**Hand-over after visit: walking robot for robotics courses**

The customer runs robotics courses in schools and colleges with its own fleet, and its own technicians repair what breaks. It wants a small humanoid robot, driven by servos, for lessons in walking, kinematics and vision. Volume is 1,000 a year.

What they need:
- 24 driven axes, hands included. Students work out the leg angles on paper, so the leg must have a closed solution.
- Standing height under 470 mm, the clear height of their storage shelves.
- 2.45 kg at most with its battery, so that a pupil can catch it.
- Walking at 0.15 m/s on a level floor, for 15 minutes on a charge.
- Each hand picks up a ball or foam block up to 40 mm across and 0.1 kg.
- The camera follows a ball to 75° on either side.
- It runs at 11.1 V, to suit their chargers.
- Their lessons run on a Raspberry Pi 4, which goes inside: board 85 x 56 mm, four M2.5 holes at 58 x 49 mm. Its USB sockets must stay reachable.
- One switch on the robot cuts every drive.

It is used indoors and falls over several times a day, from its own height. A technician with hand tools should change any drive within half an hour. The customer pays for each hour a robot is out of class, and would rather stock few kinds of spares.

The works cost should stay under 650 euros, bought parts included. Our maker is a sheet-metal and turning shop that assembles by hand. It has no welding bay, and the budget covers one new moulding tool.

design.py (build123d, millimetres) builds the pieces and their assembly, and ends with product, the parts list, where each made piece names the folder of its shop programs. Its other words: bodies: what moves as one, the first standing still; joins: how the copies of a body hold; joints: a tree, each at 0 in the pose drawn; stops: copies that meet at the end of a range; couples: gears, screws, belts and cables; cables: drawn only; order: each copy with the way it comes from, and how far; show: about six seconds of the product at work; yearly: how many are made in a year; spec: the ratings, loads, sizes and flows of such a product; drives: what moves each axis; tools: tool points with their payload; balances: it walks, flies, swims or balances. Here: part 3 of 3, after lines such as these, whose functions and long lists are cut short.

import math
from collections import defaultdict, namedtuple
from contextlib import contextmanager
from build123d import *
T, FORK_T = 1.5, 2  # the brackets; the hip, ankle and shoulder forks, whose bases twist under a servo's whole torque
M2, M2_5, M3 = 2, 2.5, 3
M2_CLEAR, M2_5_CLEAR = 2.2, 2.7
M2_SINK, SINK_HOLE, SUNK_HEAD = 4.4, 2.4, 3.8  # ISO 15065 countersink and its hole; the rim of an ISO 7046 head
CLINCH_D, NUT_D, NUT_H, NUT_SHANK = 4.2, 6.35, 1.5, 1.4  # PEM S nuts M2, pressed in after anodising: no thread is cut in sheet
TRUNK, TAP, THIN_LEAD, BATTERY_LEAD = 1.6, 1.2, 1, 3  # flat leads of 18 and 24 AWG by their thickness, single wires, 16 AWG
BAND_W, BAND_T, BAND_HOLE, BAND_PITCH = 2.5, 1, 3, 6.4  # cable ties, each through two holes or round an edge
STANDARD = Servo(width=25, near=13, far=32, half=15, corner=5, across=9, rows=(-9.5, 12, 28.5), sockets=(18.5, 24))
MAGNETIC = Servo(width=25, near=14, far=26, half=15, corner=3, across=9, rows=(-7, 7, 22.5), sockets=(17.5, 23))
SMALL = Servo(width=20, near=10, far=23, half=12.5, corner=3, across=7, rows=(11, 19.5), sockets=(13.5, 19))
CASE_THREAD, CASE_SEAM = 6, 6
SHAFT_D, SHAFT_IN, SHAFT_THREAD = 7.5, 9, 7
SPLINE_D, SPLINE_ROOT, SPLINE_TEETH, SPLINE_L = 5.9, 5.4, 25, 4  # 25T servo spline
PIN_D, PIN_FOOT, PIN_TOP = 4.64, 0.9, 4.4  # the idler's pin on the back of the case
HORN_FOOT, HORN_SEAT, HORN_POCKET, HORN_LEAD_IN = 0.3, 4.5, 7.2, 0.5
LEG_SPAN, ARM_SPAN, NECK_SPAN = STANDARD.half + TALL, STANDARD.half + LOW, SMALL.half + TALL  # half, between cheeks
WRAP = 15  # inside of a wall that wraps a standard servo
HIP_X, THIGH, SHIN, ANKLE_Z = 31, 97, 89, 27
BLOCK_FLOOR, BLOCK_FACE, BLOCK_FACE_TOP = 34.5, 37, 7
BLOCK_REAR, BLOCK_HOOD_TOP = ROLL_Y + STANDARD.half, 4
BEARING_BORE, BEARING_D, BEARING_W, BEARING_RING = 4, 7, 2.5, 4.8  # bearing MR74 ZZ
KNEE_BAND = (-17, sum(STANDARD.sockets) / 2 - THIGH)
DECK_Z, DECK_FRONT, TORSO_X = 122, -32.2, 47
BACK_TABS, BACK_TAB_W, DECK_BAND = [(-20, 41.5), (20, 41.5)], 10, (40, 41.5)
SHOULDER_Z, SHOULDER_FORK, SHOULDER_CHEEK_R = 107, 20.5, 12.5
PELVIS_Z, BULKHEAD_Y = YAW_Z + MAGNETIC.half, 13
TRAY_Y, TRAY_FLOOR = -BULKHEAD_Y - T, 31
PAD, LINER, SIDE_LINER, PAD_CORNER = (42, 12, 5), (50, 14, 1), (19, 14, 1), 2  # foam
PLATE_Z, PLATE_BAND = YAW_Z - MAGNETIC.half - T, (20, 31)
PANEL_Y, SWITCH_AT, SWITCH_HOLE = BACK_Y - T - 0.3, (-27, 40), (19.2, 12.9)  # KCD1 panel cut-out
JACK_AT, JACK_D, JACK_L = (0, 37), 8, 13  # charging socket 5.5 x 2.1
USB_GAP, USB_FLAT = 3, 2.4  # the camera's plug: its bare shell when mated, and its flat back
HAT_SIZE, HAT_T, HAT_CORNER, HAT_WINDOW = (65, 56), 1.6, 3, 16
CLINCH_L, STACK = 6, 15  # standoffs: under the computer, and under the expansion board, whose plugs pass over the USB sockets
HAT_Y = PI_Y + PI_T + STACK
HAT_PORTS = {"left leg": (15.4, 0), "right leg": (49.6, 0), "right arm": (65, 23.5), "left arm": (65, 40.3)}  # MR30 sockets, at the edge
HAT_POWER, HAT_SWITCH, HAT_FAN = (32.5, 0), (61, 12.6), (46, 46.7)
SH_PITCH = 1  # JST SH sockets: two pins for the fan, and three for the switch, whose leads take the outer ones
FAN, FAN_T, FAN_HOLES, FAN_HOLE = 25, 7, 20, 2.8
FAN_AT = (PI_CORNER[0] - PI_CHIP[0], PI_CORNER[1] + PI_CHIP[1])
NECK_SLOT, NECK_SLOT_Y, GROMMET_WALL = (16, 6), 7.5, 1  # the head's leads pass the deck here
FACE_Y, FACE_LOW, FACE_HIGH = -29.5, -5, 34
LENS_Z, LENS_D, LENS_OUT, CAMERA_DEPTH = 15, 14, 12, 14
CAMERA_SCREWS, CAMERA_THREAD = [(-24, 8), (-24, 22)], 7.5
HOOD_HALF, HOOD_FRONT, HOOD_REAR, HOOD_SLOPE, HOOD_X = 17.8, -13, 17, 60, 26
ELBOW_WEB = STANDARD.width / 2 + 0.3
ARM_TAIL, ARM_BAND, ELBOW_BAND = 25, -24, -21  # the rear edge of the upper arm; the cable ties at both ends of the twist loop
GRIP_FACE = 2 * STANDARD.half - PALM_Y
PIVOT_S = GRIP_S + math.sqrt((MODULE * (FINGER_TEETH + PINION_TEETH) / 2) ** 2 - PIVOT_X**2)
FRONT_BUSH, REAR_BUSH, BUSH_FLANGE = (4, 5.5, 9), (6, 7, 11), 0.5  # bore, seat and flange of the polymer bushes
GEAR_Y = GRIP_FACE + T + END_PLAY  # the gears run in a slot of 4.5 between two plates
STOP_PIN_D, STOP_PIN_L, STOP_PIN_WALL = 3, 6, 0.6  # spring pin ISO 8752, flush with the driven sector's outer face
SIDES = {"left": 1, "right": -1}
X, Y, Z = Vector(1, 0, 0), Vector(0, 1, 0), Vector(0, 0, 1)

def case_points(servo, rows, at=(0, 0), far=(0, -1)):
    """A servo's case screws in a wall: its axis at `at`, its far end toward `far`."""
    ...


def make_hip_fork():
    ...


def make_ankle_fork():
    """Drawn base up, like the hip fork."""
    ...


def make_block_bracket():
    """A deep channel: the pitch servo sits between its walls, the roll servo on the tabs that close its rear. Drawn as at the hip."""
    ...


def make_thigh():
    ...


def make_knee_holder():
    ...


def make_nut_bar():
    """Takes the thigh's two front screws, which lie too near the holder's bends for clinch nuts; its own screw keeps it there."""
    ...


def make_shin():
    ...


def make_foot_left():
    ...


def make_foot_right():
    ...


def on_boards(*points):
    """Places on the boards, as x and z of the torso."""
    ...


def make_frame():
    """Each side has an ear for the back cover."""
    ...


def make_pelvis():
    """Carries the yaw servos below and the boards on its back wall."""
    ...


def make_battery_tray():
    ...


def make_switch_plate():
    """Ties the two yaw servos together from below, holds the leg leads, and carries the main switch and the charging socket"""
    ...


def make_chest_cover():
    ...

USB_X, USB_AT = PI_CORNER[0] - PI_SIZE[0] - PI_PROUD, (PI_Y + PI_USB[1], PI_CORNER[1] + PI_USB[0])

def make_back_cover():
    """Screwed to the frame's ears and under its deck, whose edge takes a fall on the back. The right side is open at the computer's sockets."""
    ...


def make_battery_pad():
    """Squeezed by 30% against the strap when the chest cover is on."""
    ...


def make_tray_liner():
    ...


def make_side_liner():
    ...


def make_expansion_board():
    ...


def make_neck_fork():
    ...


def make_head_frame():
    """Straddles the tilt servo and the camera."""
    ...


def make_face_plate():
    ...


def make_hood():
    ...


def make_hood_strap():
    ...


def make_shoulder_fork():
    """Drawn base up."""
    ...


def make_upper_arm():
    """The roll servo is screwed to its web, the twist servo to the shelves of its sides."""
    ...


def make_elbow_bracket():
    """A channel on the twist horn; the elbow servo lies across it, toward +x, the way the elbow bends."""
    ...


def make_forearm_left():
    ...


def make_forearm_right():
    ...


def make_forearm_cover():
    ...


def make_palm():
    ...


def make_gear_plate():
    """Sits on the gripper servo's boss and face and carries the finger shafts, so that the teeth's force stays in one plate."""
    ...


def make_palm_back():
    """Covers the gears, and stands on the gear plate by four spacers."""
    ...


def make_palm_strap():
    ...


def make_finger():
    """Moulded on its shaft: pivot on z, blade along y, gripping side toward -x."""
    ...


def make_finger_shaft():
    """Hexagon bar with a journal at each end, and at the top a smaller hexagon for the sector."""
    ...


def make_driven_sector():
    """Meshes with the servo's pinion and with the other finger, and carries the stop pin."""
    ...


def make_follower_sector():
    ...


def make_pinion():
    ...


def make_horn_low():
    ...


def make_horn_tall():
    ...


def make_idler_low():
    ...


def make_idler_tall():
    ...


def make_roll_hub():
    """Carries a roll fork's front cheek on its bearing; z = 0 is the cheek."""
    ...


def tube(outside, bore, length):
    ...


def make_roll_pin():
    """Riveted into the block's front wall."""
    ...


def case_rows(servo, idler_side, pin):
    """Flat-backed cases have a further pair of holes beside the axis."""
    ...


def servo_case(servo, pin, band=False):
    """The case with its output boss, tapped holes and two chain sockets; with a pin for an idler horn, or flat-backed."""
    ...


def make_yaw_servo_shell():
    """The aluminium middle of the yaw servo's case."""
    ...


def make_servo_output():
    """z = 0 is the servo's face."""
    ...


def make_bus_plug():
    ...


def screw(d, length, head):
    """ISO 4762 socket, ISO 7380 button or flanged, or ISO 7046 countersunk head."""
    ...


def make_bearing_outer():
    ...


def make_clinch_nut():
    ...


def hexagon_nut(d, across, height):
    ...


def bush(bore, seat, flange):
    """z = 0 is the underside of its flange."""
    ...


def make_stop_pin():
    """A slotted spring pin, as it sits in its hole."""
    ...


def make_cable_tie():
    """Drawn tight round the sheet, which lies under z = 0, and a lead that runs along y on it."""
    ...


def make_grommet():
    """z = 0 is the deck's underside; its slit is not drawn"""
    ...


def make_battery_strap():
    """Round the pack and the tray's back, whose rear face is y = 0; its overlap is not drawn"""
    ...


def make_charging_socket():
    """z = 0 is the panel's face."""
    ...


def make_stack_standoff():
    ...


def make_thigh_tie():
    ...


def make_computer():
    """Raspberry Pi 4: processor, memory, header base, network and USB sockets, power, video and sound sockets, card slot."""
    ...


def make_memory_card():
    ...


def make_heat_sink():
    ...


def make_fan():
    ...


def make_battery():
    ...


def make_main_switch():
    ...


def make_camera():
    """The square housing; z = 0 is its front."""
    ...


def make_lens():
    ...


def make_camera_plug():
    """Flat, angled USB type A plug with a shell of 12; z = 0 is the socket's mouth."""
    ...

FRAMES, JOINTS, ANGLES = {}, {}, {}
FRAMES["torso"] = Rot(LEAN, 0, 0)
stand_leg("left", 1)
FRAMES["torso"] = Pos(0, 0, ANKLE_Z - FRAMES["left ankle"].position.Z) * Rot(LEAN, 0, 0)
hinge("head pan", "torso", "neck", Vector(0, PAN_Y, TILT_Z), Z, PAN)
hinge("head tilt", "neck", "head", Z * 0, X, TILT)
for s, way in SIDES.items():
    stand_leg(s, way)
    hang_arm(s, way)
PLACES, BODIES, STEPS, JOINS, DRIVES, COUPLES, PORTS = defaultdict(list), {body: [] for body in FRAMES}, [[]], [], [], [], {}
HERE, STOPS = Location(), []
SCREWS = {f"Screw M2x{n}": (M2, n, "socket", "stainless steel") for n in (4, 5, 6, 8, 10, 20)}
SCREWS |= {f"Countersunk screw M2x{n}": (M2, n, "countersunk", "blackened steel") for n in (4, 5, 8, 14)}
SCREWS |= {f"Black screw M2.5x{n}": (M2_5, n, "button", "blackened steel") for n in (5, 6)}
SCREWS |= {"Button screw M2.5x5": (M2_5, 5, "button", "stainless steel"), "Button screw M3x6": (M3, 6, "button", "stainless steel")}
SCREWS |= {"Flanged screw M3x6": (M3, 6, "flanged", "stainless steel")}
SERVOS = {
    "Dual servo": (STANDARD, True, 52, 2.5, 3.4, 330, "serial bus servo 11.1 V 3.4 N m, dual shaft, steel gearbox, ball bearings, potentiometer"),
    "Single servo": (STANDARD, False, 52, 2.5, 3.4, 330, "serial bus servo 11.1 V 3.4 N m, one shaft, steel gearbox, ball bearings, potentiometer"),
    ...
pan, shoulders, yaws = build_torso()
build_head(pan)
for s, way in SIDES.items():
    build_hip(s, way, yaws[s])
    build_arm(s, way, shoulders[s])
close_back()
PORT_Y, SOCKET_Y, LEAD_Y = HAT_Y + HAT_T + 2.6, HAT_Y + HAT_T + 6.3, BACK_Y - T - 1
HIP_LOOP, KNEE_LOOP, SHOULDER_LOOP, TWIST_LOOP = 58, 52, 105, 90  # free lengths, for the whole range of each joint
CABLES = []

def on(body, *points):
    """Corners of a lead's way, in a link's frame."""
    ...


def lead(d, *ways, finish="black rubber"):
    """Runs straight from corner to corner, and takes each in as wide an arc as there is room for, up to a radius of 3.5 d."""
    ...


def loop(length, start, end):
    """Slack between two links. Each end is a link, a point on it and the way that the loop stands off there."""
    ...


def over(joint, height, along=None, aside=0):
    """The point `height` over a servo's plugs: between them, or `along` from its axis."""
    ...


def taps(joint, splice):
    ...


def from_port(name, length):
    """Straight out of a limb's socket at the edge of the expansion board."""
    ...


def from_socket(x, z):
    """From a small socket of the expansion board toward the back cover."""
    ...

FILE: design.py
def wire_leg(s, way):
    """At the hip and ankle pitch axes the trunk lies loosely round the idler's hub, so that it winds instead of pulling."""
    by_wall, by_hub, by_cheek = -way * (WRAP + T + TRUNK / 2), -way * (WRAP + 2.9), -way * (LEG_SPAN - 1.8)
    hip, thigh, shin, ankle = (f"{s} {link}" for link in ("hip", "thigh", "shin", "ankle"))
    floor, behind, knee_z, (band_x, band_y), plate = BLOCK_FLOOR - TRUNK / 2, BLOCK_REAR + 3, KNEE_BAND[1], PLATE_BAND, PLATE_Z - TRUNK / 2
    through = lambda block, up: (on(block, (0, behind, -up * floor), (0, 0, -up * floor), (-way * 13.5, 0, -up * floor))
                                 + over(f"{block} pitch", 3.5, 26) + over(f"{block} pitch", 7.9, 17.5))
    lead(TRUNK, from_port(f"{s} leg", 21), on("torso", (way * 7, band_y, 35), (way * 7, band_y, plate), (way * 34, band_y, plate)),
         loop(HIP_LOOP, ("torso", (way * 34, band_y, plate), Y), (hip, (0, behind, 20), Y)), on(hip, (0, behind, 10)), through(hip, 1),
         on(hip, (by_hub, 5, -10), (by_hub, 11, -2), (by_hub, 5, 10)),
         on(thigh, (by_hub, -11, 7), (by_cheek, -12, -12), (by_wall, -23.5, -60), (by_wall, -24.5, knee_z), (by_wall, 17, knee_z)),
         loop(KNEE_LOOP, (thigh, (by_wall, 17, knee_z), Y + X * way), (shin, (by_cheek, 12, -16), Y + X * way)),
         on(shin, (by_cheek, 12, -30), (by_cheek, 12, 12 - SHIN), (by_hub, 11, -7 - SHIN)),
         on(ankle, (by_hub, -5, -10), (by_hub, -11, 2), (by_hub, -5, 10)), through(ankle, -1)[::-1], over(f"{ankle} roll", 8))
    for block in (hip, ankle):
        taps(f"{block} roll", over(f"{block} roll", 8))
        taps(f"{block} pitch", over(f"{block} pitch", 6))
    taps(f"{s} knee", on(thigh, (by_wall, 0, knee_z)))
    yaw, (x, _) = f"{s} hip yaw", on_boards(HAT_PORTS[f"{s} leg"])[0]
    for along, aside in zip(MAGNETIC.sockets, (-2, 2)):
        lead(TAP, over(yaw, 0, along, aside), over(yaw, 4.2, along, aside), over(yaw, 4.2, 32, aside), on("torso", (x + aside, 33, 47)),
             from_port(f"{s} leg", 15)[1:])

def wire_arm(s, way):
    """The trunk is tied on each side of the shoulder and of the twist joint, and crosses each in a loop behind the arm, clear of their gaps."""
    upper, link, forearm = (f"{s} {link}" for link in ("upper arm", "elbow link", "forearm"))
    band_y, deck, wall, tail = DECK_BAND[1], DECK_Z - T - TRUNK / 2, way * (WRAP - TRUNK / 2), ARM_TAIL - (BAND_PITCH - BAND_T) / 2
    pocket, web, by_wall = 1.2 - STANDARD.far, ELBOW_WEB - TRUNK / 2, WRAP + 2.6
    inside = [(-42, band_y, 113), (24, band_y, 113)] if way > 0 else [(-42, 45, 96), (-28, 45, 107)]
    lead(TRUNK, from_port(f"{s} arm", 19), on("torso", *inside, (way * 30, band_y, deck), (way * 52, band_y, deck)),
         loop(SHOULDER_LOOP, ("torso", (way * 52, band_y, deck), Y / 2 - Z), (upper, (wall, 28, -16), Y / 2 - X * way)),
         on(upper, (wall, tail, -16), (wall, tail, pocket), (-way * 7, tail, pocket)),
         loop(TWIST_LOOP, (upper, (-way * 7, 36, pocket), Y - X * way), (link, (ELBOW_BAND - 4, 0, web), -X)),
         on(link, (-14.5, 0, web), (-14.5, 19.5, web), (0, by_wall, web + 0.6), (20.5, by_wall, web + 0.6)), over(f"{s} elbow", 7.6))
    for joint in ("shoulder roll", "arm twist"):
        taps(f"{s} {joint}", on(upper, (0, tail, pocket)))
    taps(f"{s} elbow", over(f"{s} elbow", 7.6))
    lead(TAP, over(f"{s} elbow", 7.6), on(link, (11.5, 17.8, -3), (2, 17.8, -16), (2, 6, -17)), on(forearm, (-12, 0, -28), (-12, -14, -32)),
         over(f"{s} gripper", 4.2, STANDARD.far + 1.5), over(f"{s} gripper", 4.2))
    taps(f"{s} gripper", over(f"{s} gripper", 4.2))


def wire_torso():
    splice, band_y = on("torso", (0, 0, SHOULDER_Z - sum(STANDARD.sockets) / 2)), BULKHEAD_Y - TRUNK / 2
    lead(TRUNK, from_port("right arm", 17), on("torso", (-39, PORT_Y, 59.6), (-39, 16.5, 59.6), (-9, 16.5, 79), (-9, 0, 79)), splice)
    for s in SIDES:
        taps(f"{s} shoulder pitch", splice)
    taps("head pan", splice)
    lead(TAP, splice, on("torso", (-1.2, band_y, 92), (-1.2, band_y, 108), (-1.2, NECK_SLOT_Y, 116), (-1.2, NECK_SLOT_Y, DECK_Z + 8)),
         on("torso", (-12, 30, DECK_Z + 12)), on("head", (-17, 44, 12), (-17, 12, 19)), over("head tilt", 9.5), over("head tilt", 0))
    plug_x, (plug_y, plug_z) = USB_X - USB_GAP - USB_FLAT / 2, USB_AT
    lead(TAP, on("head", (0, FACE_Y + 9, LENS_Z + 12.5), (0, FACE_Y + 9, 36), (0, 40, 36)),
         on("torso", (1.2, 22, DECK_Z + 14), (1.2, NECK_SLOT_Y, DECK_Z + 6), (1.2, NECK_SLOT_Y, 116), (1.2, band_y, 108), (1.2, band_y, 80),
            (-8, 0, 67), (plug_x, 0, 67), (plug_x, 12, plug_z), (plug_x, plug_y - 4, plug_z)))
    pack, (power_x, power_z) = TRAY_Y - T - LINER[2], on_boards(HAT_POWER)[0]
    for way, finish in ((-1, "black rubber"), (1, "red rubber")):
        x, y = power_x + way * 3.6, HAT_Y + HAT_T + 4.2
        lead(BATTERY_LEAD, on("torso", (x, pack, 40), (x, y, 40), (x, y, power_z)), finish=finish)
        x, z = JACK_AT[0] + way * 1.5, JACK_AT[1]
        lead(THIN_LEAD, on("torso", (x, PANEL_Y - JACK_L, z), (x, 20, z), (x, 0, 45), (x, pack, 45)), finish=finish)
        (x, z), = on_boards((HAT_FAN[0] + way * SH_PITCH / 2, HAT_FAN[1]))
        lead(THIN_LEAD, from_socket(x, z), on("torso", (x, LEAD_Y, 100 + way), (-20 - way, LEAD_Y, 100 + way), (-20 - way, LEAD_Y, 90 - way),
                                              (FAN_AT[0] - FAN / 2, LEAD_Y, 90 - way)), finish=finish)
        (x, z), pole = on_boards((HAT_SWITCH[0] + way * SH_PITCH, HAT_SWITCH[1]))[0], SWITCH_AT[0] - way * 3.5
        lead(THIN_LEAD, on("torso", (pole, PANEL_Y - 17, SWITCH_AT[1]), (pole, 27.2, SWITCH_AT[1]), (pole, 27.2, 49), (pole, 44, 49),
                           (x, LEAD_Y, 60)), from_socket(x, z)[::-1])


wire_torso()
for s, way in SIDES.items():
    wire_leg(s, way)
    wire_arm(s, way)


def posture(seconds, **angles):
    """Angles from standing straight; a name without a side moves both."""
    move = {}
    for key, angle in angles.items():
        name = key.replace("_", " ")
        for joint in [name] if name in JOINTS else [f"{s} {name}" for s in SIDES]:
            move[joint] = round(angle - ANGLES[joint], 1)
    return {"move": move, "seconds": seconds}


SHOW = [
    posture(0.7, left_elbow=35, head_pan=35, head_tilt=-15),
    posture(0.6, left_elbow=95, head_pan=-35, gripper=0),
    posture(1.2, hip_yaw=0, hip_roll=4, hip_pitch=24, knee=36, ankle_pitch=-18, ankle_roll=4, shoulder_pitch=20, shoulder_roll=20, arm_twist=0,
            elbow=50, head_pan=0, gripper=70),
    posture(1.4, hip_pitch=75, knee=119, ankle_pitch=-50, shoulder_pitch=65, shoulder_roll=10, elbow=20, head_tilt=25),
    posture(0.5, gripper=10),
    posture(1.0, hip_pitch=24, knee=36, ankle_pitch=-18, shoulder_pitch=40, elbow=80, head_tilt=0),
    posture(0.8, left_hip_yaw=15, left_hip_pitch=52, left_knee=80, left_ankle_pitch=-34, head_pan=20),
]


def copies(name, piece=None):
    piece = piece or screw(*SCREWS[name][:3])
    return [place * piece for place in PLACES[name]]


if __name__ == "__main__":
    assembly = Compound(children=[
        *copies("Frame", make_frame()),  # Frame
        *copies("Pelvis", make_pelvis()),  # Pelvis
        *copies("Battery tray", make_battery_tray()),  # Battery tray
        *copies("Switch plate", make_switch_plate()),  # Switch plate
        *copies("Chest cover", make_chest_cover()),  # Chest cover
        *copies("Back cover", make_back_cover()),  # Back cover
        *copies("Neck fork", make_neck_fork()),  # Neck fork
        *copies("Head frame", make_head_frame()),  # Head frame
        *copies("Face plate", make_face_plate()),  # Face plate
        *copies("Hood", make_hood()),  # Hood
        *copies("Hood strap", make_hood_strap()),  # Hood strap
        *copies("Hip fork", make_hip_fork()),  # Hip fork
        *copies("Block bracket", make_block_bracket()),  # Block bracket
        *copies("Thigh", make_thigh()),  # Thigh
        *copies("Knee holder", make_knee_holder()),  # Knee holder
        *copies("Nut bar", make_nut_bar()),  # Nut bar
        *copies("Shin", make_shin()),  # Shin
        *copies("Ankle fork", make_ankle_fork()),  # Ankle fork
        *copies("Foot left", make_foot_left()),  # Foot left
        *copies("Foot right", make_foot_right()),  # Foot right
        *copies("Shoulder fork", make_shoulder_fork()),  # Shoulder fork
        *copies("Upper arm", make_upper_arm()),  # Upper arm
        *copies("Elbow bracket", make_elbow_bracket()),  # Elbow bracket
        *copies("Forearm left", make_forearm_left()),  # Forearm left
        *copies("Forearm right", make_forearm_right()),  # Forearm right
        *copies("Forearm cover", make_forearm_cover()),  # Forearm cover
        *copies("Palm", make_palm()),  # Palm
        *copies("Gear plate", make_gear_plate()),  # Gear plate
        *copies("Palm back", make_palm_back()),  # Palm back
        *copies("Palm strap", make_palm_strap()),  # Palm strap
        *copies("Finger", make_finger()),  # Finger
        *copies("Finger shaft", make_finger_shaft()),  # Finger shaft
        *copies("Driven sector", make_driven_sector()),  # Driven sector
        *copies("Follower sector", make_follower_sector()),  # Follower sector
        *copies("Pinion", make_pinion()),  # Pinion
        *copies("Horn low", make_horn_low()),  # Horn low
        *copies("Horn tall", make_horn_tall()),  # Horn tall
        *copies("Idler low", make_idler_low()),  # Idler low
        *copies("Idler tall", make_idler_tall()),  # Idler tall
        *copies("Roll hub", make_roll_hub()),  # Roll hub
        *copies("Roll pin", make_roll_pin()),  # Roll pin
        *copies("Battery pad", make_battery_pad()),  # Battery pad
        *copies("Tray liner", make_tray_liner()),  # Tray liner
        *copies("Side liner", make_side_liner()),  # Side liner
        *copies("Expansion board", make_expansion_board()),  # Expansion board
        *copies("Yaw servo shell", make_yaw_servo_shell()),  # Yaw servo shell
        *copies("Bus plug", make_bus_plug()),  # Bus plug
        *copies("Bearing outer", make_bearing_outer()),  # Bearing outer
        *copies("Stack standoff", make_stack_standoff()),  # Stack standoff
        *copies("Thigh tie", make_thigh_tie()),  # Thigh tie
        *copies("Computer", make_computer()),  # Computer
        *copies("Memory card", make_memory_card()),  # Memory card
        *copies("Heat sink", make_heat_sink()),  # Heat sink
        *copies("Fan", make_fan()),  # Fan
        *copies("Battery", make_battery()),  # Battery
        *copies("Main switch", make_main_switch()),  # Main switch
        *copies("Camera", make_camera()),  # Camera
        *copies("Lens", make_lens()),  # Lens
        *copies("Camera plug", make_camera_plug()),  # Camera plug
        *copies("Dual servo case", servo_case(STANDARD, pin=True)),  # Dual servo case
        *copies("Dual servo output", make_servo_output()),  # Dual servo output
        *copies("Single servo case", servo_case(STANDARD, pin=False)),  # Single servo case
        *copies("Single servo output", make_servo_output()),  # Single servo output
        *copies("Yaw servo case", servo_case(MAGNETIC, pin=False, band=True)),  # Yaw servo case
        *copies("Yaw servo output", make_servo_output()),  # Yaw servo output
        *copies("Pan servo case", servo_case(SMALL, pin=False)),  # Pan servo case
        *copies("Pan servo output", make_servo_output()),  # Pan servo output
        *copies("Tilt servo case", servo_case(SMALL, pin=True)),  # Tilt servo case
        *copies("Tilt servo output", make_servo_output()),  # Tilt servo output
        *copies("Bearing inner", tube(BEARING_RING, BEARING_BORE, BEARING_W)),  # Bearing inner
        *copies("Clinch standoff", tube(CLINCH_D, M2_5, CLINCH_L)),  # Clinch standoff
        *copies("Hood spacer", tube(4, M2_CLEAR, HOOD_X - SMALL.half - 3 * T)),  # Hood spacer
        *copies("Clinch spacer", tube(CLINCH_D, M2_CLEAR, CLINCH_L)),  # Clinch spacer
        *copies("Clinch nut M2", make_clinch_nut()),  # Clinch nut M2
        *copies("Nut M2", hexagon_nut(M2, 4, 1.6)),  # Nut M2
        *copies("Socket nut", hexagon_nut(JACK_D, 13, 4)),  # Socket nut
        *copies("Charging socket", make_charging_socket()),  # Charging socket
        *copies("Front bush", bush(*FRONT_BUSH)),  # Front bush
        *copies("Rear bush", bush(*REAR_BUSH)),  # Rear bush
        *copies("Pinion shim", tube(12, 6, GEAR_Y - GRIP_FACE - HORN_FOOT)),  # Pinion shim
        *copies("Stop pin", make_stop_pin()),  # Stop pin
        *copies("Cable tie", make_cable_tie()),  # Cable tie
        *copies("Grommet", make_grommet()),  # Grommet
        *copies("Battery strap", make_battery_strap()),  # Battery strap
        *copies("Flanged screw M3x6"),  # Flanged screw M3x6
        *copies("Screw M2x4"),  # Screw M2x4
        *copies("Screw M2x5"),  # Screw M2x5
        *copies("Screw M2x6"),  # Screw M2x6
        *copies("Screw M2x8"),  # Screw M2x8
        *copies("Screw M2x10"),  # Screw M2x10
        *copies("Screw M2x20"),  # Screw M2x20
        *copies("Countersunk screw M2x4"),  # Countersunk screw M2x4
        *copies("Countersunk screw M2x5"),  # Countersunk screw M2x5
        *copies("Countersunk screw M2x8"),  # Countersunk screw M2x8
        *copies("Countersunk screw M2x14"),  # Countersunk screw M2x14
        *copies("Button screw M3x6"),  # Button screw M3x6
        *copies("Button screw M2.5x5"),  # Button screw M2.5x5
        *copies("Black screw M2.5x5"),  # Black screw M2.5x5
        *copies("Black screw M2.5x6"),  # Black screw M2.5x6
    ])


def made(name, material, finish):
    return {name: {"folder": name.lower().replace(" ", "_"), "material": material, "finish": finish}}


def thread(d, start, end, male=False):
    return {"male": male, "d": d, "pitch": {M2: 0.4, M2_5: 0.45, M3: 0.5}[d], "from": start, "to": end}


def case_threads(servo, pin):
    threads = [thread(M2, (x, y, way * servo.half), (x, y, way * (servo.half - CASE_THREAD)))
               for way in (1, -1) for x, y in case_points(servo, case_rows(servo, way < 0, pin), far=(0, 1))]
    return threads + [thread(M3, (0, 0, -servo.half - PIN_TOP), (0, 0, SHAFT_THREAD - servo.half - PIN_TOP))] * pin


BLACK = "#303032 anodised aluminium"
BRACKETS = ["Frame", "Pelvis", "Battery tray", "Switch plate", "Chest cover", "Back cover",
            "Neck fork", "Head frame", "Face plate", "Hood", "Hood strap",
            "Hip fork", "Block bracket", "Thigh", "Knee holder", "Shin", "Ankle fork", "Foot left", "Foot right",
            "Shoulder fork", "Upper arm", "Elbow bracket", "Forearm left", "Forearm right", "Forearm cover",
            "Palm", "Gear plate", "Palm back", "Palm strap"]
PIECES = {}
for name in BRACKETS:
    PIECES |= made(name, "aluminium 5052-H32", BLACK)
for name in ("Horn low", "Horn tall", "Idler low", "Idler tall", "Roll hub"):
    PIECES |= made(name, "aluminium 6061-T6", BLACK)
for name in ("Driven sector", "Follower sector", "Pinion"):
    PIECES |= made(name, "case-hardening steel 16MnCr5", "blackened steel")
PIECES |= made("Finger", "PA6-GF30", "#333335 plastic") | made("Finger shaft", "free-cutting steel 11SMnPb30", "blackened steel")
PIECES |= made("Nut bar", "mild steel S235", "blackened steel") | made("Roll pin", "cold-heading steel C10C", "blackened steel")
PIECES["Roll pin"]["set"] = True
for name in ("Battery pad", "Tray liner", "Side liner"):
    PIECES |= made(name, "foam", "black foam")
PIECES |= made("Expansion board", "FR4", "green plastic")
OUTPUT_GRAMS, SHELL_GRAMS = 4, 3
HEADS = {"socket": "ISO4762", "button": "ISO7380", "countersunk": "ISO 7046 countersunk screw", "flanged": "flanged button screw"}
for kind, (servo, pin, grams, *_, bought) in SERVOS.items():
    top = HORN_FOOT + SPLINE_L
    PIECES[f"{kind} case"] = {"bought": bought, "material": "PA6-GF30", "finish": "#1c1c1e plastic",
                              "grams": grams - OUTPUT_GRAMS - SHELL_GRAMS * (servo is MAGNETIC), "threads": case_threads(servo, pin)}
    PIECES[f"{kind} output"] = {"bought": bought, "material": "steel", "finish": "steel", "grams": OUTPUT_GRAMS,
                                "threads": [thread(M3, (0, 0, top), (0, 0, top - SHAFT_THREAD))]}
for name, (d, length, head, finish) in SCREWS.items():
    PIECES[name] = {"bought": f"{HEADS[head]} M{d}x{length}", "finish": finish}
    if head in ("countersunk", "flanged"):
        start = (d - M2_SINK) / 2 if head == "countersunk" else 0
        PIECES[name] |= {"material": "steel", "threads": [thread(d, (0, 0, start), (0, 0, -length), male=True)]}
CAMERA, BEARING = "USB camera 1 megapixel 5 V, 120 degree M12 lens", "ball bearing MR74 ZZ, 4 x 7 x 2.5"
PIECES |= {
    "Yaw servo shell": {"bought": SERVOS["Yaw servo"][-1], "material": "aluminium", "finish": "#f07d28 anodised aluminium", "grams": SHELL_GRAMS},
    "Bus plug": {"bought": "JST PH plug, 3 pins, on a tap of a limb's harness with a 1.1 A resettable fuse", "material": "PA6", "finish": "black plastic", "grams": 0.3},
    "Bearing outer": {"bought": BEARING, "material": "steel", "finish": "steel"},
    "Bearing inner": {"bought": BEARING, "material": "steel", "finish": "steel"},
    "Front bush": {"bought": "flanged polymer plain bearing 4 x 5.5 x 2, dry running, 80 MPa", "material": "PA6-GF30", "finish": "#333335 plastic"},
    "Rear bush": {"bought": "flanged polymer plain bearing 6 x 7 x 2, dry running, 80 MPa", "material": "PA6-GF30", "finish": "#333335 plastic"},
    "Pinion shim": {"bought": "shim ring DIN 988 6 x 12 x 1.4", "material": "steel", "finish": "steel"},
    "Stop pin": {"bought": f"slotted spring pin ISO 8752 {STOP_PIN_D} x {STOP_PIN_L}", "material": "steel", "finish": "blackened steel"},
    "Cable tie": {"bought": "cable tie 2.5 x 100", "material": "PA6", "finish": "black plastic", "flexible": True},
    "Grommet": {"bought": "split oval grommet for a slot of 16 x 6", "material": "rubber", "finish": "black rubber"},
    "Battery strap": {"bought": "hook and loop strap 12 x 250", "material": "fabric", "finish": "black fabric", "grams": 2},
    "Charging socket": {"bought": "JACK 5.5x2.1"},
    "Socket nut": {"bought": "ISO4035 M8x1"},
    "Nut M2": {"bought": "ISO4032 M2"},
    "Clinch nut M2": {"bought": "self-clinching nut PEM S-M2-2", "material": "steel", "finish": "zinc steel",
                      "threads": [thread(M2, (0, 0, NUT_H), (0, 0, -NUT_SHANK))]},
    "Clinch spacer": {"bought": "self-clinching spacer 2.2 x 6", "material": "steel", "finish": "zinc steel"},
    "Stack standoff": {"bought": f"hexagon standoff M2.5 x {STACK}, male and female", "material": "brass", "finish": "brass",
                       "threads": [thread(M2_5, (0, 0, 0), (0, 0, -5), male=True), thread(M2_5, (0, 0, STACK), (0, 0, STACK - 6))]},
    "Clinch standoff": {"bought": "STANDOFF M2.5x6"},
    "Thigh tie": {"bought": "round standoff M2 x 44", "material": "aluminium", "finish": BLACK,
                  "threads": [thread(M2, (0, 0, way * LEG_SPAN), (0, 0, way * (LEG_SPAN - 6))) for way in (1, -1)]},
    "Hood spacer": {"bought": "spacer M2 x 9", "material": "aluminium", "finish": BLACK},
    "Computer": {"bought": "Raspberry Pi 4 B single-board computer 5 V 6 W", "material": "FR4", "finish": "green plastic", "grams": 46},
    "Memory card": {"bought": "microSD card 32 GB", "material": "PC", "finish": "black plastic"},
    "Heat sink": {"bought": "self-adhesive heat sink 14 x 14 x 6", "material": "aluminium", "finish": "aluminium"},
    "Fan": {"bought": "fan 25 x 25 x 7, 5 V 0.5 W", "material": "PBT-GF30", "finish": "black plastic", "grams": 5},
    "Battery": {"bought": "lithium polymer battery pack 11.1 V 2800 mAh 7C with protection and balancing board, thermistor, XT60 and charging leads",
                "material": "PVC", "finish": "black plastic", "grams": 160},
    "Main switch": {"bought": "SWITCH rocker"},
    "Camera": {"bought": CAMERA, "material": "ABS", "finish": "#18181a plastic", "grams": 12,
               "threads": [thread(M2, *((way * x, z - LENS_Z, FACE_Y - y) for x in (SMALL.half, SMALL.half - CAMERA_THREAD)))
                           for way in (1, -1) for y, z in CAMERA_SCREWS]},
    "Lens": {"bought": CAMERA, "material": "glass", "finish": "#241a30 plastic", "grams": 1},
    "Camera plug": {"bought": "flat angled USB type A plug of the camera lead", "material": "PVC", "finish": "black plastic", "grams": 3},
}

product = {
    "name": "24-axis servo humanoid",
    "yearly": 1000,
    "pieces": PIECES,
    "bodies": BODIES,
    "joins": JOINS,
    "joints": list(JOINTS.values()),
    "couples": COUPLES,
    "stops": STOPS,
    "drives": DRIVES,
    "tools": [{"on": f"Palm-{k + 1}", "at": (FRAMES[f"{s} forearm"] * Pos(0, 0, -PIVOT_S - 30)).position, "payload_kg": 0.1}
              for k, s in enumerate(SIDES)],
    "balances": True,
    "cables": CABLES,
    "order": STEPS[0],
    "show": SHOW,
    "spec": {"grams": 2450, "volts": 11.1},
}
